**Hand-over after the data-hall visit**

The customer fits out server halls and moves racks several times a year. Each new cable feed costs them a shutdown. They want a rigid power rail (a busway) hung over each rack row, with three phases, neutral and earth. Tap-off boxes must plug in live, anywhere along the underside. We would sell the straight lengths, cut to order from 1.2 to 3 m, the longest 2,990 mm from tip to tip. Volume is 10,000 a year.

**Needs**
- 400 A at 400 V, in rooms up to 40 °C. Conductors rise 40 K at most, with the neutral fully loaded too.
- Survives 17 kA (34 kA peak) between phases and 10 kA to earth, cleared in 0.1 s.
- IEC 61439-6, and IP42 once jointed. No finger reaches live metal where a tap-off can go.
- Fits 160 mm wide by 70 mm high.
- Longest length 29 kg at most: two fitters lift it from ladders.
- Hangers every 1.5 m. Four boxes, 600 N in all, may bunch at mid-span; sag 5 mm at most. Plugging in pushes up to 150 N on one conductor.
- Neither a length nor a box can go in reversed.
- Factory cost of the longest length: €300.

**Must fit**
- Our present joint pack. It squeezes the last 40 mm of five ends: 20 mm pitch, 27 mm high, 7.8 mm thick (earth 5.4), the row 4 mm off centre toward earth. A 4 mm key sits between neutral and earth. It stops 118 mm from the tips, takes two M5 screws 30 mm apart, 101 mm from the tips, and passes 500 N along the run.
- Our present hangers, which grip through a 44 mm slot on top.

The tap-off box is being designed alongside.

We are an ordinary switchgear maker: machining, welding, presses, strip working, plating, painting and assembly, with outside suppliers for castings, mouldings, profiles, rubber and fasteners.

The designer's answer:

## What the currents and loads ask

- **Fault push.** Thin wires at 20 mm pitch would repel with 0.87 × 2e-7 × 34,000² / 0.020 = 10 N/mm. For conductors 27 mm tall I estimate 8.3 N/mm.
- **Fault heat.** I√t/k, with k = 143 for copper, asks for 38 mm² in a phase and 22 mm² in the earth.
- **Hanging load.** 600 N in the middle of a 1.5 m span.
- **Plugging in.** 150 N upward on one conductor.

## A conductor that can be tapped anywhere

The pack fixes the ends, but the shape between them is open.

| Option | At the brief's limits | Verdict |
|---|---|---|
| Solid copper bar, 5 × 27 | The contact must straddle it, so the slit is wider than the bar and the live edge stands in the middle of it | Loses on finger safety |
| Aluminium channel | Needs about 1.6 times the section, so legs of 3.9 mm. Pressed to 7.8 mm at the ends, the crown folds flat on itself | Loses, though it would save about 7 kg |
| Copper channel, open below | A blade enters a narrow slit and spreads against both legs | Chosen |

The phases and neutral are 10 mm wide channels of 2.4 mm strip, 134 mm² each. That is 3.0 A/mm², or 3.4 across the rivet holes. Three phases lose 3 × 400² × 0.153 mΩ/m = 73 W/m. I estimate a rise of 29 K, or 36 K with a full neutral. Strip of 2.0 mm leaves 113 mm² and scales that to about 43 K, over the limit. The 2.4 mm strip costs about 2.3 kg, and I accept it.

The earth carries only fault current. It is 1.2 mm strip, 70 mm², which saves 1.7 kg of copper and helps the cost aim.

Each end is pressed shut on a 3 mm spacer, so the pack cannot collapse it: 2.4 + 3 + 2.4 = 7.8 mm, and 5.4 mm for the earth. One spacer serves all ten ends.

## A housing that holds the phases together

A folded steel trough of 2 mm sheet, about 300 mm in developed width, weighs 13 kg. With 16 kg of copper that uses up the mass limit before it has a single rib. An aluminium extrusion brings the ribs, hanger slot, screw ports and hook grooves in one section.

A rib lies 0.3 mm from one side of each live insulator (0.6 mm at the earth's) and takes its heat. Slender beads support the other side, except in the first way, which has a close rib on both. The ways are open below, so only the roof stops the ribs from spreading. The push acts 17.5 mm below the roof's middle: 8.3 × 17.5 = 145 N·mm per mm. A 3 mm roof sees 145 / (3²/6) = 97 MPa. A 2 mm roof would see 218 MPa, beyond the alloy's yield of about 200.

Grooves 12 mm high and 7 mm deep along the sides carry the tap-off's hooks.

## Slits that pass a blade and stop a finger

Each conductor stands in an extruded insulator with 1.2 mm walls. The live slits are 4.2 mm wide and the earth's is 6 mm. Both are narrower than the channel inside (5.2 and 7.6 mm), so a blade cannot strike a copper edge. Funnels take up 2 mm a side. A round-ended 12 mm finger stops about 7.5 mm below the live copper.

I ask the tap-off's designer for a longer earth blade, 5.6 mm thick. It makes first and cannot enter a live slit. The offset row also puts a reversed box's blades 8 mm off the slits' centres.

The plug-in push lifts the insulator 0.3 mm, until its lips catch under the ribs' feet. If only 20 mm of lip takes 150 N, it bends at about 40 MPa.

A continuous closing strip would be cut at every tap-off. I use 14 snap-in covers, each 201 mm long, which come out by hand and go back.

## Letting 3 m of plastic and copper grow

An insulator outgrows the housing by about 7 mm when hot. Held at both ends it would buckle. Four pegs in the front flange anchor the live conductors and their insulators; the earth screw and its bush anchor the fifth pair. At the rear the conductors slide, and the insulators have 9 mm free.

## Pull past the flange, not through it

Pull through a moulded flange would work against its gasket. Instead a 5 mm steel plate sits under the hanger rails and takes the pack's M5 screws. Two M4 screws pass the pull to the rails at 500 / (2 × 8.8 mm²) = 28 MPa. They also clamp the lugs that stop the pack at 118 mm.

An M5 screw bonds the earth conductor to the housing through a tinned bush. It sits 30 mm behind the flange's face, under the pack, where no tap-off can go.

## Materials and processes

| Piece | Material | Process | What it asks of the shape |
|---|---|---|---|
| Housing | 6063-T66 | Extruded, sawn, drilled, powder coated | Walls near 2 mm, open screw ports, masked earth faces |
| Conductors | Copper strip | Roll formed, drilled, ends pressed | Generous bends; tin stripe bought on the strip, so no 3 m bath |
| Insulators | PC V0 | Extruded, sawn, drilled | Walls near 1.2 mm, thicker at the live necks |
| Spacer | 5052-H32 | Blanked, tumbled, tinned | Stock 3 mm thickness |
| Flanges | PA6-GF30 V0 | Moulded | 1° draft, cored collar |
| Gasket | EPDM sponge | Die cut | Flat outline |
| Coupling plate | S235 | Blanked, drilled, tapped, zinc plated | Holes clear of the edges |
| Stop lug | A380 | Die cast, powder coated | Even 1.5 mm wall |
| Slot cover | PC V0 | Moulded | Parted under its barbs |
| Polarity dot | PC sheet | Die cut | Flat |

Bought: copper rivets, screws, clinch nut, earth bush and toothed washer.

## Order of assembly

1. Stick the green dots on the housing's earth side.
2. Clinch the nut into the earth conductor.
3. Sleeve each conductor, press its ends onto the spacers and rivet them.
4. Fit the earth bush, slide the five ways in, and drive the earth screw through the side groove.
5. Screw on the coupling plates and lugs.
6. Stick a gasket into each flange. Lower the front flange's pegs into the four live ways, push on the rear flange, and screw both down.
7. Snap in the covers.

## Check against the brief

| Target | Verdict |
|---|---|
| 160 × 70 mm | Met: 140 × 57.2, over the lug screws' heads |
| 29 kg | **Missed**: 30.5 kg. The thick copper and roof cause it. The housing must lose 1.5 kg, about 200 mm² of its section, outside the roof; how thin its other walls can go has to be worked out against the short circuit and the sag |
| Rise of 40 K | To be tested; estimate 36 K with a full neutral |
| 17 kA | To be tested. With the bars' swing I estimate 140 MPa in the roof, and about 180 for an instant where a bar strikes. In T6 the alloy would yield at about 170, so the housing is aged to T66, in which it yields at about 200: 180 / 200 = 0.9 |
| 10 kA to earth | To be tested at the bond's contacts; the conductor keeps 53 mm² at its holes there, against 22 |
| Sag of 5 mm | To be tested; estimate 600 × 1500³ / (48 × 69,000 × 2.5e5) = 2.4 mm, plus 0.4 of own weight |
| 150 N push | To be tested; about 40 MPa in the lips |
| 500 N along the run | Met: 28 MPa in the M4 screws, 31 MPa bearing in the rails, which yield at about 200 |
| Finger safety | To be tested with the standard's finger, whose tip is slimmer; a round 12 mm end stops about 7.5 mm short |
| No reversal | Met: a reversed length or box lies 8 mm out of line. A funnel reaches at most 5 mm from its slit's centre, and the pack's key meets a bar |
| Joint pack and hanger sizes | Met: ends pressed over 42 mm, 27 high, 7.8 and 5.4 thick, at 20 pitch and 4 off centre; 4.6 groove for the key; stop at 118; M5 threads 30 apart at 101; slot 44 |
| IP42, IEC 61439-6 | To be tested. Gaskets seal the roof and shoulders at the ends, and four 4.5 mm holes drain the roof. How a box closes the rest of a removed cover's 201 mm has to be settled with its designer |
| 1.2 to 3 m | Met by sawing, as every hole is placed from an end; an odd length needs one cover cut short |
| €300 | Not costed. The half-size earth, the common spacer and the pre-tinned strip serve it, but the sum has to be made before release, from the 16 kg of copper up |
| Tap-offs live, anywhere | Track open between the packs, 2990 − 2 × 118 = 2,754 mm; live plugging to be tested with the box |
| 10,000 a year | Not shown; the time to press ten ends and set 20 rivets a length has to be worked out |

Two more weak spots. The phases' ends are bent to a 1 mm inside radius in 2.4 mm strip, which needs a crack test. And a length in mid-run comes out only with the power off and the lengths beyond it slid about 250 mm along.

The model that follows still has the heavy housing. That holds up its release: the fitters on their ladders need the lighter section.

design.py (build123d, millimetres) builds the pieces and their assembly, and ends with product, the parts list, where each made piece names the folder of its shop programs. Its other words: joins: how the copies of a body hold; flexible: thin and springy; order: each copy with the way it comes from, and how far; stands: false if it is held, hung or bolted down; mounted: what a wall, door or bench holds; set: formed after fitting; part_of: the larger machine; carries: the load of its use; yearly: how many are made in a year; spec: the ratings, loads, sizes and flows of such a product; tools: tool points with their payload.

FILE: design.py
"""Open-track busway, 400 A straight length, 3L + N + PE. The run lies along Y and is open downward."""
from collections import namedtuple
from math import radians, sqrt, tan

from build123d import *


LENGTH = 2990  # from tip to tip
NOSE = 80  # the conductors stand so far before each flange
FACE = LENGTH / 2 - NOSE  # front face of a flange
PLAY = 0.3  # between profiles that slide into each other
DRAFT = 1

# Conductors L1, L2, L3, N and PE: copper channels. A tap-off's sprung blades enter from below and spread against both legs.
# The strip is bought with a stripe of tin where the blades slide, inside each leg
# Each end is pressed shut on a spacer, and a joint pack clamps its bare outer faces.
PITCH = 20
KEY = 4  # the row lies off centre toward PE, so a length enters a joint one way round only
WAYS = [KEY + PITCH * i for i in range(-2, 3)]
BAR_W, BAR_BOTTOM, BAR_TOP = 10, 13.5, 40.5
Strip = namedtuple("Strip", "t width radius")  # thickness, outer width and outer bend radius
PHASE, EARTH = Strip(2.4, BAR_W, BAR_W / 2), Strip(1.2, BAR_W, 4.2)  # 134 and 70 mm2; at 400 A a phase rises 29 K
STRIPS = [PHASE] * 4 + [EARTH]
PRESSED_L, TAPER_L, PRESSED_R = 42, 9, 1
RIVET_D, RIVET_HOLE, SINK_D, RIVET_Z = 3, 3.1, 4.6, 25.5
RIVETS = (7, 20)  # from the tip

# End flanges
FLANGE_W, FLANGE_H, FLANGE_T, FLANGE_R = 140, 53.5, 4, 1.5
TOP_BEVEL, FOOT_BEVEL = (12, 13.5), 6
COLLAR_W, COLLAR_L, COLLAR_BOTTOM, COLLAR_TOP, COLLAR_WALL, COLLAR_R = 97, 26, 16, 46, 2, 1.5
POCKET_W, CORE_W, HEADROOM = 14.2, 3.4, 0.6
RIB_W, RIB_L, GROOVE_W, GROOVE_L = 6, 4, 4.6, 10
SCREW_X, SCREW_Z, SCREW_D, SCREW_L, SCREW_HOLE = 58, 24.5, 4.8, 19, 5.6
GUSSET_R, GUSSET_T, GUSSET_L, GUSSET_TOE = 7.8, 2.5, 18, 64
RELIEF_Z, RELIEF_H = 7.5, 26.5  # hollows in the back
# Pegs in the front collar's roof anchor each live conductor and its insulator by the crown; the rear ends are free to grow
PEG_D, PEG_CORE, PEG_HOLE, PEG_Z, PEG_FROM_TIP = 4.6, 2, 5, 37.5, 63
COLLAR_STOP = NOSE - COLLAR_L + COLLAR_WALL  # from the tip to the inside of a collar's front

# Gaskets: each lies in a seat in a flange's back and seals the roof and the shoulders against drips
GASKET_T, GASKET_SEAT, GASKET_R = 2, 1.3, 1
GASKET_OUTLINE = [(61.5, 49), (69.5, 40), (69.5, 33), (52.5, 33), (52.5, COLLAR_TOP - COLLAR_WALL)]

# Spacers, which bear the joint's squeeze
SPACER_T, SPACER_BOTTOM, SPACER_TOP, NOTCH_H = 3, 14, 37, 9
SPACER_L, SPACER_HOLE, SPACER_R = PRESSED_L, 3.2, 1

# Insulators. Only the earth's slit passes an earth blade (5.6 thick, and the longest), so a reversed tap-off is refused
SLIT_W = {PHASE: 4.2, EARTH: 6}  # narrower than the channel, so a blade cannot strike the copper's edge
LINER_T, LIP_W, LIP_BOTTOM = 1.2, 13.4, 4.3
LINER_PLAY = 0.2  # beside the copper; over its crown, where the insulator cannot give, lies HEADROOM
FUNNEL = (2, 2.5)  # the slit's lead-in: wider by so much a side, over this height
LINER_W = BAR_W + 2 * (LINER_PLAY + LINER_T)
GROWTH = 9  # at 400 A in air of 40 C an insulator outgrows the housing by 7, toward the rear
LINER_FROM, LINER_TO = COLLAR_STOP + 1 - LENGTH / 2, LENGTH / 2 - COLLAR_STOP - GROWTH

# Housing
HOUSING_L = 2 * (FACE - FLANGE_T)
WALL, EDGE_R = 2, 0.4
ROOF_Z, SLOT_Z, RAIL_Z, LEDGE_Z = 46, 51.5, 53.5, 49.5
LIP_X, SIDE_X = 22, 69
RAIL = [(35, RAIL_Z), (38.5, LEDGE_Z), (40.5, LEDGE_Z), (44, ROOF_Z)]  # the stepped outer flank of a hanger rail
RAIL_UNDER = [(37.5, ROOF_Z), (37.5, 47.5), (34, SLOT_Z), (LIP_X, SLOT_Z)]
TRACK_X, TRACK_Z = (55.5, 61.5), 41  # the groove along each shoulder
GRIP_X, GRIP_Z = 62, (21, 33)  # the groove along each side, for a tap-off's hooks
BEVEL_Z, CHINE_Z, FLOOR_Z = 37.5, 5.5, GRIP_Z[0] - WALL
SKIRT_X, SKIRT_Z, MOUTH_X, SHELF_Z = 65, 2.5, 62.5, 14.5  # the covers hook on a shelf inside each skirt
FOOT_Z, FOOT_GAP = BAR_BOTTOM - LINER_T, 9  # an insulator's shoulders stand on the ribs' feet, which also back its slit
BEAD_Z, RIB_ROOT, HAUNCH = (17, 33.5), 3, 3.5  # beads and ribs bear 8 N a mm in a short circuit of 17 kA
ROOF_T = 3  # over the ways: they are open below, so the roof alone holds the phases together in a short circuit
PORT_D, PORT_TOP = 4.2, 27.5  # for tapping screws ST4.8, and open over 60 degrees

# What sits on the housing; places along it count from a flange's front face
PLATE_W, PLATE_FROM, PLATE_TO, PLATE_T, PLATE_R = 67, 5, 36, 5, 2.5
PLATE_HOLES, PLATE_HOLE_Y, PLATE_THREAD = 30, 21, 5
LUG_X, LUG_Y, LUG_L, LUG_T = 28, 43, 10, 1.5
LUG_SCREW_D, LUG_SCREW_L, LUG_HOLE = 4, 8, 4.5
EAR_W = PLATE_W - 2 * LUG_X  # the plate's ears reach back under the lugs
DRAIN_D, DRAIN_Y, DRAIN_Z = 4.5, 51, 48.5  # through each rail, so that drips leave the roof before a joint
DOT_D, DOT_T, DOT_X, DOT_Y = 9, 1, 50, 75

# The housing's earth, under the front joint pack: an M5 screw draws a clinch nut in the earth conductor's right leg against
# a tinned bush and the last rib. Under its head a toothed washer bites into a bare countersink
BOND_Y, BOND_Z = 30 - FACE, sum(GRIP_Z) / 2
BOND_D, BOND_L, BOND_HEAD_D, BOND_HOLE, BOND_BORE = 5, 12, 11.2, 5.5, 11.5
BUSH_D, BUSH_BORE, BUSH_T = 10, 5.3, 2
WASHER_D, WASHER_T = 9.8, 0.5
PAD_X, SEAT_D, BORE_L = 54.5, 9.5, 7  # the last rib's outer face, its countersink, and the bore that leads there from the side groove
NUT_D, NUT_H, NUT_SHANK_D, NUT_SHANK_L = 8.7, 2, 6.4, 0.9
PUNCH_HOLE = 8  # in the left leg, for the punch that clinches the nut

# Slot covers: one is taken out where a tap-off goes, and put back after it. Their legs press outward and keep them from sliding.
# The row's spare length, for heat and scatter, lies under the joint packs
COVERS, COVER_L, COVER_GAP, COVER_T = 14, 201, 0.2, 1.2
PRELOAD, BARB, RAMP, STUB_D = 0.6, 0.8, 20, 3

ENDS = (-1, 1)
UP = (Align.CENTER, Align.MIN)


def mirrored(half):
    return [(-x, z) for x, z in reversed(half)]


def both_sides(half):
    """A closed outline from its right half."""
    return half + mirrored(half)


def arch(width, bottom, top, radius):
    """An upright strip whose upper corners are rounded."""
    with BuildSketch() as shape:
        with Locations((0, bottom)):
            Rectangle(width, top - radius - bottom, align=UP)
        with Locations((0, top - radius)):
            if width - 2 * radius > 0.01:
                SlotOverall(width, 2 * radius)
            else:
                Circle(radius)
    return shape.sketch


def bar_outline(strip, side=0, above=0, bottom=BAR_BOTTOM):
    """The outside of a conductor, grown by so much at each side and above."""
    return arch(strip.width + 2 * side, bottom, BAR_TOP + above, strip.radius + side)


def pressed(strip):
    """The section of a conductor's end."""
    return Strip(strip.t, SPACER_T + 2 * strip.t, PRESSED_R + strip.t)


def channel(strip, first):
    """The room for one way. The rib at its right lies close along the insulator and takes its heat; the left one reaches over with two beads"""
    hug, foot, ceiling = LINER_W / 2 + PLAY, FOOT_GAP / 2, ROOF_Z - ROOF_T
    near = BAR_W / 2 + BUSH_T if strip == EARTH else hug
    far, root = PITCH - WALL - hug, PITCH - RIB_ROOT - hug
    low, high = BEAD_Z
    right = [(foot, 0), (foot, FOOT_Z), (near, FOOT_Z), (near, ceiling - HAUNCH), (near - HAUNCH, ceiling)]
    left = [(foot, 0), (foot, FOOT_Z), (far, FOOT_Z), (far, low), (hug, low), (hug, low + WALL), (far, low + WALL),
            (far, high), (hug, high), (hug, high + WALL), (root, high + WALL), (root, ceiling)]
    return right + mirrored(right if first else left)


def housing_section():
    inner, ceiling, (low, high) = SIDE_X - WALL, ROOF_Z - WALL, GRIP_Z
    outside = [*RAIL_UNDER, (LIP_X, RAIL_Z), *RAIL,
               (TRACK_X[0], ROOF_Z), (TRACK_X[0], TRACK_Z), (TRACK_X[1], TRACK_Z), (TRACK_X[1], ROOF_Z), (TRACK_X[1] + WALL, ROOF_Z),
               (SIDE_X, BEVEL_Z), (SIDE_X, high), (GRIP_X, high), (GRIP_X, low), (SIDE_X, low), (SIDE_X, CHINE_Z), (SIDE_X - CHINE_Z + SKIRT_Z, SKIRT_Z)]
    skirt = [(SKIRT_X, SKIRT_Z), (SKIRT_X, CHINE_Z + 1 - WALL), (inner, CHINE_Z + 1), (inner, SHELF_Z - WALL), (MOUTH_X + 0.6, SHELF_Z - WALL),
             (MOUTH_X, SHELF_Z - 1), (MOUTH_X, SHELF_Z), (inner, SHELF_Z), (inner, FLOOR_Z)]
    hollow = [(GRIP_X - WALL, PORT_TOP), (GRIP_X - WALL, high + WALL), (inner, high + WALL), (inner, BEVEL_Z - 0.5), (inner - 1.5, TRACK_Z - WALL)]
    left, right = WAYS[0] - LINER_W / 2 - PLAY - WALL, WAYS[-1] + BAR_W / 2 + BUSH_T + WALL
    port = PORT_D / 2 + WALL - SCREW_X
    with BuildSketch() as section:
        Polygon(*both_sides(outside + skirt)[::-1], align=None)
        with Locations((left, FOOT_Z - WALL)):
            Rectangle(right - left, FLOOR_Z, align=Align.MIN)
        for x, strip in zip(WAYS, STRIPS):
            with Locations((x, 0)):
                Polygon(*channel(strip, x == WAYS[0]), align=None, mode=Mode.SUBTRACT)
        Polygon(*hollow, (right, TRACK_Z - WALL), (right, high), (PAD_X, high), (PAD_X, PORT_TOP), align=None, mode=Mode.SUBTRACT)
        Polygon((port, PORT_TOP), (port, low), (left, low), (left, ceiling), (WALL - TRACK_X[0], ceiling), (WALL - TRACK_X[0], TRACK_Z - WALL),
                *mirrored(hollow), align=None, mode=Mode.SUBTRACT)
        fillet(section.vertices(), EDGE_R)
        with Locations((SCREW_X, SCREW_Z), (-SCREW_X, SCREW_Z)):
            Circle(PORT_D / 2, mode=Mode.SUBTRACT)
            Rectangle(PORT_D / 2, PORT_D, align=UP, mode=Mode.SUBTRACT)
    return section.sketch


LUG_PLACES = [(side * LUG_X, end * (FACE - LUG_Y), RAIL_Z) for end in ENDS for side in ENDS]
DRAINS = [Plane((side * RAIL[-1][0], end * (FACE - DRAIN_Y), DRAIN_Z), z_dir=(side, 0, 0)) for end in ENDS for side in ENDS]
DRAIN_L = RAIL[-1][0] - RAIL_UNDER[2][0]
RIVET_Y = [end * (LENGTH / 2 - y) for end in ENDS for y in RIVETS]
PEG_Y = [end * (LENGTH / 2 - PEG_FROM_TIP) for end in ENDS]  # a conductor has both holes, so it fits either way round


def on_bond(x):
    """A place on the earth screw's axis, with Z toward its head."""
    return Location((x, BOND_Y, BOND_Z), (0, 90, 0))


def make_housing():
    with BuildPart() as housing:
        with BuildSketch(Plane.XZ):
            add(housing_section())
        extrude(amount=HOUSING_L / 2, both=True)
        with Locations(LUG_PLACES):
            Hole(LUG_HOLE / 2, WALL + 1)
        with Locations(DRAINS):
            Hole(DRAIN_D / 2, DRAIN_L)
        with Locations(on_bond(GRIP_X - BORE_L)):
            CounterSinkHole(BOND_HOLE / 2, BOND_BORE / 2, BORE_L, 118)
        with Locations(on_bond(PAD_X)):
            CounterSinkHole(BOND_HOLE / 2, SEAT_D / 2, PAD_X - WAYS[-1], 90)
    return housing.part


def make_conductor(strip=PHASE, shut=True):
    """shut=False: as rolled, before its ends are pressed on the spacers."""
    tip, taper = pressed(strip) if shut else strip, LENGTH / 2 - PRESSED_L
    with BuildPart() as conductor:
        for grow, bottom, mode in ((0, BAR_BOTTOM, Mode.ADD), (-strip.t, 0, Mode.SUBTRACT)):
            track, nose = (bar_outline(shape, grow, grow, bottom) for shape in (strip, tip))
            extrude(Plane.XZ * track, taper - TAPER_L, mode=mode)
            loft([Plane.XZ.offset(taper - TAPER_L) * track, Plane.XZ.offset(taper) * nose], ruled=True, mode=mode)
            extrude(Plane.XZ.offset(taper) * nose, PRESSED_L, mode=mode)
        mirror(about=Plane.XZ)
        if strip == PHASE:
            with Locations([(0, y, BAR_TOP) for y in PEG_Y]):
                Hole(PEG_HOLE / 2, BAR_W / 2)
        with Locations([Plane((side * tip.width / 2, y, RIVET_Z), z_dir=(side, 0, 0)) for side in ENDS for y in RIVET_Y]):
            CounterSinkHole(RIVET_HOLE / 2, SINK_D / 2, strip.t + 1, 90)
    return conductor.part


def make_earth_conductor(shut=True):
    with BuildPart() as conductor:
        add(make_conductor(EARTH, shut))
        for side, size in zip(ENDS, (PUNCH_HOLE, NUT_SHANK_D)):
            with Locations(on_bond(side * BAR_W / 2)):
                Cylinder(size / 2, BAR_W / 2, mode=Mode.SUBTRACT)
    return conductor.part


def insulator_section(strip):
    gap, lip, waist = SLIT_W[strip] / 2, LIP_W / 2, FOOT_GAP / 2 - PLAY
    neck, groove, sole = gap + LINER_T, FOOT_Z - WALL - PLAY, LIP_BOTTOM + LINER_T
    flare, throat = gap + FUNNEL[0], LIP_BOTTOM + FUNNEL[1]
    lips = [(lip, LIP_BOTTOM), (lip, sole), (flare + 0.5, sole), (neck, throat + 0.4), (neck, groove - LINER_T), (lip, groove - LINER_T),
            (lip, groove), (waist, groove), (waist, BAR_BOTTOM)]
    with BuildSketch() as section:
        add(bar_outline(strip, LINER_PLAY + LINER_T, HEADROOM + LINER_T, FOOT_Z))
        Polygon(*both_sides(lips), align=None)
        add(bar_outline(strip, LINER_PLAY, HEADROOM), mode=Mode.SUBTRACT)
        Polygon(*both_sides([(flare, LIP_BOTTOM), (gap, throat), (gap, RIVET_Z)]), align=None, mode=Mode.SUBTRACT)
        fillet(section.vertices().filter_by_position(Axis.Y, 0, BAR_BOTTOM), LINER_PLAY)
    return section.sketch


def make_insulator(strip=PHASE):
    with BuildPart() as insulator:
        with BuildSketch(Plane.XZ.offset(-LINER_TO)):
            add(insulator_section(strip))
        extrude(amount=LINER_TO - LINER_FROM)
        if strip == PHASE:
            with Locations((0, PEG_Y[0], BAR_TOP)):
                Hole(PEG_HOLE / 2, BAR_W / 2)
    return insulator.part


def make_earth_insulator():
    """The earth bush sits snugly in its right wall."""
    with BuildPart() as insulator:
        add(make_insulator(EARTH))
        with Locations(on_bond(LINER_W / 2)):
            Hole(BUSH_D / 2, LINER_W / 2)
    return insulator.part


NOTCH = [(0, RIVET_Z + NOTCH_H / 2), (RIVETS[0], RIVET_Z + NOTCH_H / 2), (RIVETS[0], RIVET_Z - NOTCH_H / 2), (0, RIVET_Z - NOTCH_H / 2)]
SPACER_OUTLINE = [(0, SPACER_BOTTOM), (SPACER_L, SPACER_BOTTOM), (SPACER_L, SPACER_TOP), (0, SPACER_TOP), *NOTCH]


def make_spacer():
    """Origin: below the conductor's tip. The first rivet lies in its notch."""
    with BuildPart() as spacer:
        with BuildSketch(Plane.YZ) as blank:
            Polygon(*SPACER_OUTLINE, align=None)
            fillet(blank.vertices(), SPACER_R)
            with Locations([(y, RIVET_Z) for y in RIVETS]):
                Circle(SPACER_HOLE / 2, mode=Mode.SUBTRACT)
        extrude(amount=SPACER_T / 2, both=True)
    return spacer.part


def make_flange(cored=True):
    """Origin: the foot of its front face. The collar points to -Y."""
    half, high = FLANGE_W / 2, COLLAR_TOP - COLLAR_BOTTOM
    back, front = Plane.XZ.offset(-FLANGE_T), Plane.XZ.offset(COLLAR_L)
    gaps = [x + PITCH / 2 for x in WAYS[:-1]]
    with BuildPart() as flange:
        with BuildSketch(back) as outline:
            Polygon(*both_sides([(half - FOOT_BEVEL, 0), (half, FOOT_BEVEL), (half, FLANGE_H - TOP_BEVEL[1]), (half - TOP_BEVEL[0], FLANGE_H)]), align=None)
            fillet(outline.vertices(), FLANGE_R)
            with Locations((KEY, 0)):
                Rectangle(COLLAR_W - 1, COLLAR_BOTTOM - 0.5, align=UP, mode=Mode.SUBTRACT)
        extrude(amount=FLANGE_T, taper=DRAFT)
        with BuildSketch(Plane.XZ), Locations((KEY, 0)):
            add(arch(COLLAR_W, COLLAR_BOTTOM, COLLAR_TOP, COLLAR_R))
        extrude(amount=COLLAR_L, taper=DRAFT)
        root = flange.edges(Select.LAST).filter_by_position(Axis.Y, -0.01, 0.01)
        fillet(root.filter_by_position(Axis.Z, COLLAR_BOTTOM + 1, COLLAR_TOP + 1), COLLAR_R)
        with BuildSketch(front), Locations([(x, COLLAR_BOTTOM + 1) for x in gaps[:-1]]):  # creepage ribs between the phases
            Rectangle(RIB_W, high - 2, align=UP)
        extrude(amount=RIB_L, taper=DRAFT)
        with BuildSketch(front), Locations((gaps[-1], 0)):  # key groove between N and PE
            Rectangle(GROOVE_W, FLANGE_H, align=UP)
        extrude(amount=-GROOVE_L, taper=DRAFT, mode=Mode.SUBTRACT)
        for side in ENDS:
            add(gusset(side))
        with BuildSketch(front):
            for x, strip in zip(WAYS, STRIPS):
                with Locations((x, 0)):
                    add(bar_outline(strip, PLAY, HEADROOM, bottom=0))
        extrude(amount=-COLLAR_WALL, mode=Mode.SUBTRACT)
        with Locations(Plane.XZ), Locations((SCREW_X, SCREW_Z), (-SCREW_X, SCREW_Z)):
            Hole(SCREW_HOLE / 2)
        if cored:  # pockets for the insulators, and slots that keep the walls even
            for places, width, depth in ((WAYS, POCKET_W, COLLAR_L), (gaps[:-1], CORE_W, COLLAR_L + RIB_L), (gaps[-1:], CORE_W, COLLAR_L - GROOVE_L)):
                with BuildSketch(back), Locations([(x, 0) for x in places]):
                    RectangleRounded(width, COLLAR_TOP - COLLAR_WALL, 1, align=UP)
                extrude(amount=FLANGE_T + depth - COLLAR_WALL, taper=DRAFT, mode=Mode.SUBTRACT)
            with BuildSketch(back):
                with Locations((0, RELIEF_Z)):
                    Rectangle(2 * (GRIP_X - WALL), RELIEF_H, align=UP)
                with Locations((KEY, 0)):
                    Rectangle(COLLAR_W + COLLAR_WALL, FLANGE_H, align=UP, mode=Mode.SUBTRACT)
                with Locations((0, SCREW_Z)):  # a pad stays under each screw
                    Rectangle(FLANGE_W, 2 * (GUSSET_R - GUSSET_T), mode=Mode.SUBTRACT)
            extrude(amount=FLANGE_T - GUSSET_T, taper=DRAFT, mode=Mode.SUBTRACT)
            (_, top), *_, (x, bottom), (_, ceiling) = GASKET_OUTLINE
            with BuildSketch(back):  # the gasket's seat runs out at both sides
                Polygon(*both_sides([(x, ceiling - 1), (x, bottom), (FLANGE_W, bottom), (FLANGE_W, top)]), align=None)
            extrude(amount=GASKET_SEAT, mode=Mode.SUBTRACT)
    return flange.part


def gusset(side):
    """The rib that runs round a flange screw and climbs to the collar."""
    root = KEY + side * (COLLAR_W / 2 - 1)
    with BuildPart() as rib:
        for radius, taper, mode in ((GUSSET_R, DRAFT, Mode.ADD), (GUSSET_R - GUSSET_T, -DRAFT, Mode.SUBTRACT)):
            with BuildSketch(Plane.XZ), Locations((0, SCREW_Z)):
                SlotCenterToCenter(2 * SCREW_X, 2 * radius)
            extrude(amount=GUSSET_L, taper=taper, mode=mode)
        with BuildSketch():
            Polygon((root, 0), (side * GUSSET_TOE, 0), (root, -GUSSET_L), align=None)
        extrude(amount=FLANGE_H, dir=(0, 0, 1), mode=Mode.INTERSECT)
    return rib.part


PEGS = [(x, PEG_FROM_TIP - NOSE, PEG_Z) for x in WAYS[:-1]]


def make_front_flange():
    length = COLLAR_TOP - COLLAR_WALL - PEG_Z
    with BuildPart() as peg:
        Cone(PEG_D / 2, PEG_D / 2 + length * tan(radians(DRAFT)), length, align=(Align.CENTER, Align.CENTER, Align.MIN))
        chamfer(peg.edges().sort_by(Axis.Z)[0], 0.6)
        Cylinder(PEG_CORE / 2, length - 0.5, align=(Align.CENTER, Align.CENTER, Align.MIN), mode=Mode.SUBTRACT)
    with BuildPart() as flange:
        add(make_flange())
        with Locations(PEGS):
            add(peg.part)
    return flange.part


def make_rear_flange(cored=True):
    return mirror(make_flange(cored), Plane.XZ)


def make_gasket():
    """Closed-cell EPDM sponge, self-adhesive on the flange's side; the housing squeezes it by 35%."""
    with BuildPart() as gasket:
        with BuildSketch() as blank:
            Polygon(*both_sides(GASKET_OUTLINE)[::-1], align=None)
            fillet(blank.vertices(), GASKET_R)
        extrude(amount=GASKET_T)
    return gasket.part


EAR_TO = LUG_Y + EAR_W / 2 + 1
PLATE_OUTLINE = both_sides([(PLATE_W / 2, PLATE_FROM), (PLATE_W / 2, EAR_TO), (PLATE_W / 2 - EAR_W, EAR_TO), (PLATE_W / 2 - EAR_W, PLATE_TO)])
PLATE_THREADS = [(side * x, y, size) for side in ENDS for x, y, size in ((PLATE_HOLES / 2, PLATE_HOLE_Y, PLATE_THREAD), (LUG_X, LUG_Y, LUG_SCREW_D))]

def make_coupling_plate():
    """Origin: in the flange's front face. The lugs' screws draw it up against the bare underside of the rails, so it carries
    the run's pull and the housing's earth. The joint pack's two screws, ISO metric M5, go into it."""
    with BuildPart() as plate:
        with BuildSketch() as blank:
            Polygon(*PLATE_OUTLINE, align=None)
            fillet(blank.vertices(), PLATE_R)
        extrude(amount=PLATE_T)
        for x, y, size in PLATE_THREADS:
            with Locations((x, y)):
                Hole(size / 2)
    return plate.part

def make_stop_lug():
    """A saddle on the rail, which stops the joint pack as it is pushed on."""
    seat = [(x - LUG_X, z - RAIL_Z) for x, z in [(LIP_X + 1, RAIL_Z), *RAIL]]
    back = [(x + LUG_T / 2, z + LUG_T) for x, z in seat]
    with BuildPart() as lug:
        with BuildSketch(Plane.XZ):
            Polygon(*seat, (back[-1][0], seat[-1][1]), *back[:0:-1], (seat[0][0], LUG_T), align=None)
        extrude(amount=LUG_L / 2, both=True)
        Hole(LUG_HOLE / 2)
    return lug.part


def make_polarity_dot():
    """Self-adhesive, on the earth side."""
    with BuildPart() as dot:
        with BuildSketch():
            Circle(DOT_D / 2)
        extrude(amount=DOT_T)
    return dot.part


def make_earth_bush():
    with BuildPart() as bush:
        with BuildSketch():
            Circle(BUSH_D / 2)
            Circle(BUSH_BORE / 2, mode=Mode.SUBTRACT)
        extrude(amount=BUSH_T)
    return bush.part


WASHER_RISE = WASHER_T * sqrt(2)  # along its axis


def make_toothed_washer():
    """A cone of 90 degrees, drawn without its teeth"""
    seat = [(d / 2, (d - SEAT_D) / 2) for d in (BUSH_BORE, WASHER_D)]
    with BuildPart() as washer:
        with BuildSketch(Plane.XZ):
            Polygon(*seat, *[(r, z + WASHER_RISE) for r, z in reversed(seat)], align=None)
        revolve(axis=Axis.Z)
    return washer.part


def make_slot_cover():
    """Thumbs on its edges press it in. A pull on the middle rib bows the web and draws the barbs off the shelves."""
    out, top, web = MOUTH_X + PRELOAD, FLOOR_Z - PLAY, SKIRT_Z + COVER_T
    nose, slope = out + BARB - (top - SHELF_Z - EDGE_R) * tan(radians(RAMP)), tan(radians(DRAFT / 2))
    with BuildPart() as cover:
        with BuildSketch(Plane.XZ) as section:
            Polygon(*both_sides([(0.5, 0), (COVER_T / 2, SKIRT_Z), (out - 0.2, SKIRT_Z), (out, SHELF_Z), (out + BARB, SHELF_Z),
                                 (out + BARB, SHELF_Z + EDGE_R), (nose, top), (out - COVER_T, top), (out - 0.2 - COVER_T, web)]), align=None)
            fillet(section.vertices().filter_by_position(Axis.Y, SKIRT_Z, web), EDGE_R)
        extrude(amount=COVER_L / 2, both=True)
        with BuildSketch():  # the sprue's stub
            Circle(STUB_D / 2)
        extrude(amount=SKIRT_Z + COVER_T / 2, taper=-DRAFT)
        with BuildSketch(Plane.YZ):  # the ends' draft
            Polygon(*both_sides([(COVER_L / 2 - abs(z - SHELF_Z) * slope, z) for z in (-1, SHELF_Z, FLOOR_Z)]), align=None)
        extrude(amount=SIDE_X, both=True, mode=Mode.INTERSECT)
    return cover.part


def make_flange_screw(d=SCREW_D, length=SCREW_L):
    """Pan head with a cross recess; the shank points to -Z."""
    head_r, head_h = 0.95 * d, 0.83 * d
    with BuildPart() as screw:
        with BuildSketch(Plane.XZ) as half:
            Polygon((0, -length), (0.1 * d, -length), (d / 2, 0.8 * d - length), (d / 2, 0), (head_r, 0), (head_r, head_h), (0, head_h), align=None)
            fillet(half.vertices().group_by(Axis.Y)[-1].sort_by(Axis.X)[-1], d / 2)
        revolve(axis=Axis.Z)
        with BuildSketch(Plane.XY.offset(head_h)):
            Rectangle(0.9 * d, 0.2 * d)
            Rectangle(0.2 * d, 0.9 * d)
        extrude(amount=-d / 2, mode=Mode.SUBTRACT)
    return screw.part


def make_earth_screw():
    """ISO 10642 M5, key 3. Origin: the top of its head."""
    with BuildPart() as screw:
        with BuildSketch(Plane.XZ):
            Polygon((0, -BOND_L), (BOND_D / 2, -BOND_L), (BOND_D / 2, (BOND_D - BOND_HEAD_D) / 2), (BOND_HEAD_D / 2, 0), (0, 0), align=None)
        revolve(axis=Axis.Z)
        with BuildSketch():
            RegularPolygon(1.5, 6, major_radius=False)
        extrude(amount=-2, mode=Mode.SUBTRACT)
    return screw.part


def make_lug_screw():
    """ISO 7380 M4: button head 7.6 x 2.2, key 2.5."""
    with BuildPart() as screw:
        with BuildSketch(Plane.XZ):
            with BuildLine():
                Polyline((1.55, 2.2), (0, 2.2), (0, -LUG_SCREW_L), (LUG_SCREW_D / 2, -LUG_SCREW_L), (LUG_SCREW_D / 2, 0), (3.8, 0), (3.8, 0.3))
                RadiusArc((1.55, 2.2), (3.8, 0.3), 4)
            make_face()
        revolve(axis=Axis.Z)
        with BuildSketch(Plane.XY.offset(2.2)):
            RegularPolygon(1.25, 6, major_radius=False)
        extrude(amount=-1.5, mode=Mode.SUBTRACT)
    return screw.part


def make_clinch_nut():
    with BuildPart() as nut:
        Cylinder(NUT_D / 2, NUT_H, align=(Align.CENTER, Align.CENTER, Align.MIN))
        Cylinder(NUT_SHANK_D / 2, NUT_SHANK_L, align=(Align.CENTER, Align.CENTER, Align.MAX))
        Hole(BOND_D / 2)
    return nut.part


def make_tip_rivet(strip):
    """Countersunk at both ends, flush with the contact faces."""
    grip, sink = pressed(strip).width, (SINK_D - RIVET_D) / 2
    with BuildPart() as rivet:
        with BuildSketch(Plane.XZ):
            Polygon((0, 0), (0, -grip), (SINK_D / 2, -grip), (RIVET_D / 2, sink - grip), (RIVET_D / 2, -sink), (SINK_D / 2, 0), align=None)
        revolve(axis=Axis.Z)
    return rivet.part


def rivets(ways, strip):
    return [Location((x + pressed(strip).width / 2, y, RIVET_Z), (0, 90, 0)) for x in ways for y in RIVET_Y]


def at_end(end, x, from_middle, z):
    """A place at the front end (-1), or turned round at the rear end (1)."""
    return Location((x, end * from_middle, z), (0, 0, 90 + 90 * end))


if __name__ == "__main__":
    conductor, insulator, spacer, screw = make_conductor(), make_insulator(), make_spacer(), make_flange_screw()
    plate, lug, lug_screw, dot = make_coupling_plate(), make_stop_lug(), make_lug_screw(), make_polarity_dot()
    rivet, short_rivet, gasket, cover = make_tip_rivet(PHASE), make_tip_rivet(EARTH), make_gasket(), make_slot_cover()
    assembly = Compound(children=[
        Location() * make_housing(),  # Housing-1
        *[Location((x, 0, 0)) * conductor for x in WAYS[:-1]],  # Phase conductor
        Location((WAYS[-1], 0, 0)) * make_earth_conductor(),  # Earth conductor-1
        *[Location((x, 0, 0)) * insulator for x in WAYS[:-1]],  # Insulator
        Location((WAYS[-1], 0, 0)) * make_earth_insulator(),  # Earth insulator-1
        *[at_end(end, x, LENGTH / 2, 0) * spacer for x in WAYS for end in ENDS],  # Spacer
        *[place * rivet for place in rivets(WAYS[:-1], PHASE)],  # Tip rivet
        *[place * short_rivet for place in rivets(WAYS[-1:], EARTH)],  # Short tip rivet
        Location((0, -FACE, 0)) * make_front_flange(),  # Front flange-1
        Location((0, FACE, 0)) * make_rear_flange(),  # Rear flange-1
        *[at_end(end, 0, HOUSING_L / 2 + GASKET_SEAT, 0) * Rot(90, 180, 0) * gasket for end in ENDS],  # Gasket
        *[Location((side * SCREW_X, end * FACE, SCREW_Z), (-90 * end, 0, 0)) * screw for end in ENDS for side in ENDS],  # Flange screw
        Location((WAYS[-1] + BAR_W / 2 - EARTH.t, BOND_Y, BOND_Z), (0, -90, 0)) * make_clinch_nut(),  # Earth nut-1
        on_bond(WAYS[-1] + BAR_W / 2) * make_earth_bush(),  # Earth bush-1
        on_bond(PAD_X) * make_toothed_washer(),  # Toothed washer-1
        on_bond(PAD_X + WASHER_RISE + (BOND_HEAD_D - SEAT_D) / 2) * make_earth_screw(),  # Earth screw-1
        *[at_end(end, 0, FACE, SLOT_Z - PLATE_T) * plate for end in ENDS],  # Coupling plate
        *[Location(place, (0, 0, 180 * (place[0] < 0))) * lug for place in LUG_PLACES],  # Stop lug
        *[Location((x, y, z + LUG_T)) * lug_screw for x, y, z in LUG_PLACES],  # Lug screw
        *[Location((DOT_X, end * (FACE - DOT_Y), ROOF_Z)) * dot for end in ENDS],  # Polarity dot
        *[place * cover for place in GridLocations(0, COVER_L + COVER_GAP, 1, COVERS)],  # Slot cover
    ])


def copies(piece, count):
    return [f"{piece}-{i + 1}" for i in range(count)]


CONDUCTORS = copies("Phase conductor", 4) + ["Earth conductor-1"]
INSULATORS = copies("Insulator", 4) + ["Earth insulator-1"]
TIP_RIVETS = copies("Tip rivet", 16) + copies("Short tip rivet", 4)
SPACERS, DOTS, SLOT_COVERS = copies("Spacer", 10), copies("Polarity dot", 2), copies("Slot cover", COVERS)
FLANGES = ["Front flange-1", "Rear flange-1"]
WHITE, GREY, COPPER = "#f6f7f4", "#8e979b plastic", "#dc7050 copper"


def way_steps(i):
    """One conductor is sleeved on the bench, its ends are pressed on the spacers and riveted, and it is slid into the housing."""
    earth = STRIPS[i] == EARTH
    steps = [{"put": [CONDUCTORS[i]]}]
    if earth:  # the nut goes up into the channel; a punch through the left leg presses it into the right one, which lies on an anvil
        steps += [{"put": ["Earth nut-1"], "path": [[-1.5, 0, 0], [0, 0, -30]]}]
    steps += [{"put": [INSULATORS[i]], "from": [0, -1, 0], "travel": LENGTH},
              {"put": SPACERS[2 * i:2 * i + 2], "from": [0, 0, -1], "travel": 30},
              {"put": TIP_RIVETS[4 * i:4 * i + 4], "from": [1, 0, 0], "travel": 15}]
    if earth:
        steps += [{"put": ["Earth bush-1"], "from": [1, 0, 0], "travel": 10}]
    return [{"group": f"way {i + 1}", "steps": steps}, {"put": [f"@way {i + 1}"], "from": [0, -1, 0], "travel": LENGTH}]


def end_steps(i):
    """The coupling plate is screwed in, and the flange with its gasket closes the end."""
    way, pair = [0, ENDS[i], 0], (2 * i + 1, 2 * i + 2)
    # The front flange is lowered with its pegs into the live ways, just off the housing; its screws then draw them all home
    path = [[0, 0, 6], [0, -NOSE - 10, 0]] if ENDS[i] < 0 else [[0, NOSE + 10, 0]]
    return [{"put": [f"Coupling plate-{i + 1}"], "from": way, "travel": 140},
            *[{"put": [f"{piece}-{k}" for k in pair], "from": [0, 0, 1], "travel": 15} for piece in ("Stop lug", "Lug screw")],
            {"group": f"end {i + 1}", "steps": [{"put": [FLANGES[i]]}, {"put": [f"Gasket-{i + 1}"], "from": [0, -ENDS[i], 0], "travel": 10}]},
            {"put": [f"@end {i + 1}"], "path": path},
            {"put": [f"Flange screw-{k}" for k in pair], "from": way, "travel": 100}]


product = {
    "name": "Open-track busway, 400 A straight length",
    "yearly": 10000,
    "pieces": {
        "Housing": {"folder": "housing", "material": "aluminium 6063-T66", "finish": f"{WHITE} paint"},
        "Phase conductor": {"folder": "phase_conductor", "material": "copper", "finish": COPPER, "set": True},
        "Earth conductor": {"folder": "earth_conductor", "material": "copper", "finish": COPPER, "set": True},
        "Insulator": {"folder": "insulator", "material": "PC V0", "finish": GREY},
        "Earth insulator": {"folder": "earth_insulator", "material": "PC V0", "finish": GREY},
        "Spacer": {"folder": "spacer", "material": "aluminium 5052-H32", "finish": "tin"},
        "Front flange": {"folder": "front_flange", "material": "PA6-GF30 V0", "finish": f"{WHITE} plastic"},
        "Rear flange": {"folder": "rear_flange", "material": "PA6-GF30 V0", "finish": f"{WHITE} plastic"},
        "Gasket": {"folder": "gasket", "material": "foam", "finish": "#d9dbd8 foam"},
        "Coupling plate": {"folder": "coupling_plate", "material": "mild steel S235", "finish": "zinc steel",
                           "threads": [{"male": False, "d": LUG_SCREW_D, "pitch": 0.7, "from": [side * LUG_X, LUG_Y, PLATE_T], "to": [side * LUG_X, LUG_Y, 0]} for side in ENDS]},
        "Stop lug": {"folder": "stop_lug", "material": "aluminium A380", "finish": f"{WHITE} paint"},
        "Polarity dot": {"folder": "polarity_dot", "material": "PC", "finish": "#1fa548 plastic"},
        "Slot cover": {"folder": "slot_cover", "material": "PC V0", "finish": f"{WHITE} plastic", "flexible": True},
        "Tip rivet": {"bought": "countersunk copper rivet 3 x 9, head 4.6", "material": "copper", "finish": COPPER, "set": True},
        "Short tip rivet": {"bought": "countersunk copper rivet 3 x 7, head 4.6", "material": "copper", "finish": COPPER, "set": True},
        "Flange screw": {"bought": f"TAPPING {SCREW_D}x{SCREW_L}"},
        "Lug screw": {"bought": f"ISO7380 M{LUG_SCREW_D}x{LUG_SCREW_L}", "finish": f"{WHITE} paint"},
        "Earth screw": {"bought": f"ISO10642 M{BOND_D}x{BOND_L}", "finish": "zinc steel"},
        "Earth nut": {"bought": f"CLINCH M{BOND_D}"},
        "Earth bush": {"bought": f"tinned copper washer {BUSH_BORE} x {BUSH_D} x {BUSH_T}", "material": "copper", "finish": "tin"},
        "Toothed washer": {"bought": "countersunk toothed lock washer M5, DIN 6797 V", "material": "zinc steel", "finish": "zinc steel"},
    },
    "joins": [*[[rivet, CONDUCTORS[k // 4], "stake"] for k, rivet in enumerate(TIP_RIVETS)],
              *[[dot, "Housing-1", "glue"] for dot in DOTS],  # dots and gaskets hold by their own adhesive
              *[[gasket, flange, "glue"] for gasket, flange in zip(copies("Gasket", 2), FLANGES)],
              ["Earth nut-1", "Earth conductor-1", "press"],  # it clinches: the copper flows into a groove of its shank
              *[[cover, "Housing-1", "snap"] for cover in SLOT_COVERS]],
    "order": [{"put": ["Housing-1"]},
              {"put": DOTS, "from": [0, 0, 1], "travel": 15},
              *[step for i in range(len(WAYS)) for step in way_steps(i)],
              # The washer rides in on the screw. The rib is brushed and greased where the bush will lie, 26 from the open end
              *[{"put": [copy], "from": [1, 0, 0], "travel": 40} for copy in ("Toothed washer-1", "Earth screw-1")],
              *end_steps(0), *end_steps(1),
              *[{"put": SLOT_COVERS[k::2], "from": [0, 0, -1], "travel": 20} for k in (0, 1)]],
    "stands": False,
    "mounted": ["Housing-1"],  # by hanger clamps on its rails, 1.5 m apart at most, which are sold apart
    "part_of": "busway run",
    "carries": [{"on": ["Housing-1"], "newtons": 600}],  # four tap-off boxes, which hang in the side grooves
    "spec": {"size": [FLANGE_W, LENGTH, 57],  # over the heads of the lug screws
             "grams": 30500,
             "volts": 400,  # between phases; the run's breaker is in its feed box
             "watts": 220,  # the heat lost at 400 A with the copper at 65 C, not the 277 kVA passed on
             "ip": 42,  # only in a run, with joint packs over both ends
             "loads": [{"on": CONDUCTORS[1], "newtons": 150, "way": [0, 0, 1], "at": [WAYS[1], 0, BAR_BOTTOM]}],  # a tap-off is pushed in
             "amps": {**{copy: 400 for copy in CONDUCTORS[:-1]},
                      "Earth conductor-1": 200},  # a half earth, which carries only fault current: 10 kA for 0.1 s
             "live": {copy: 400 for copy in CONDUCTORS[:3]},  # 230 to earth, and only while joint packs cover the ends
             "mates": [["Coupling plate-1", "M5"], ["Coupling plate-2", "M5"]],
             # A length plugs in along the run. To change one, the run is switched off, the joint screws are undone, the lengths
             # beyond it are slid 250 along in their slackened hangers, and two people draw it out of its joint pack and lower it
             "swap": {"pull": [0, -1, 0], "grip": "Housing-1", "tools": True}},
}
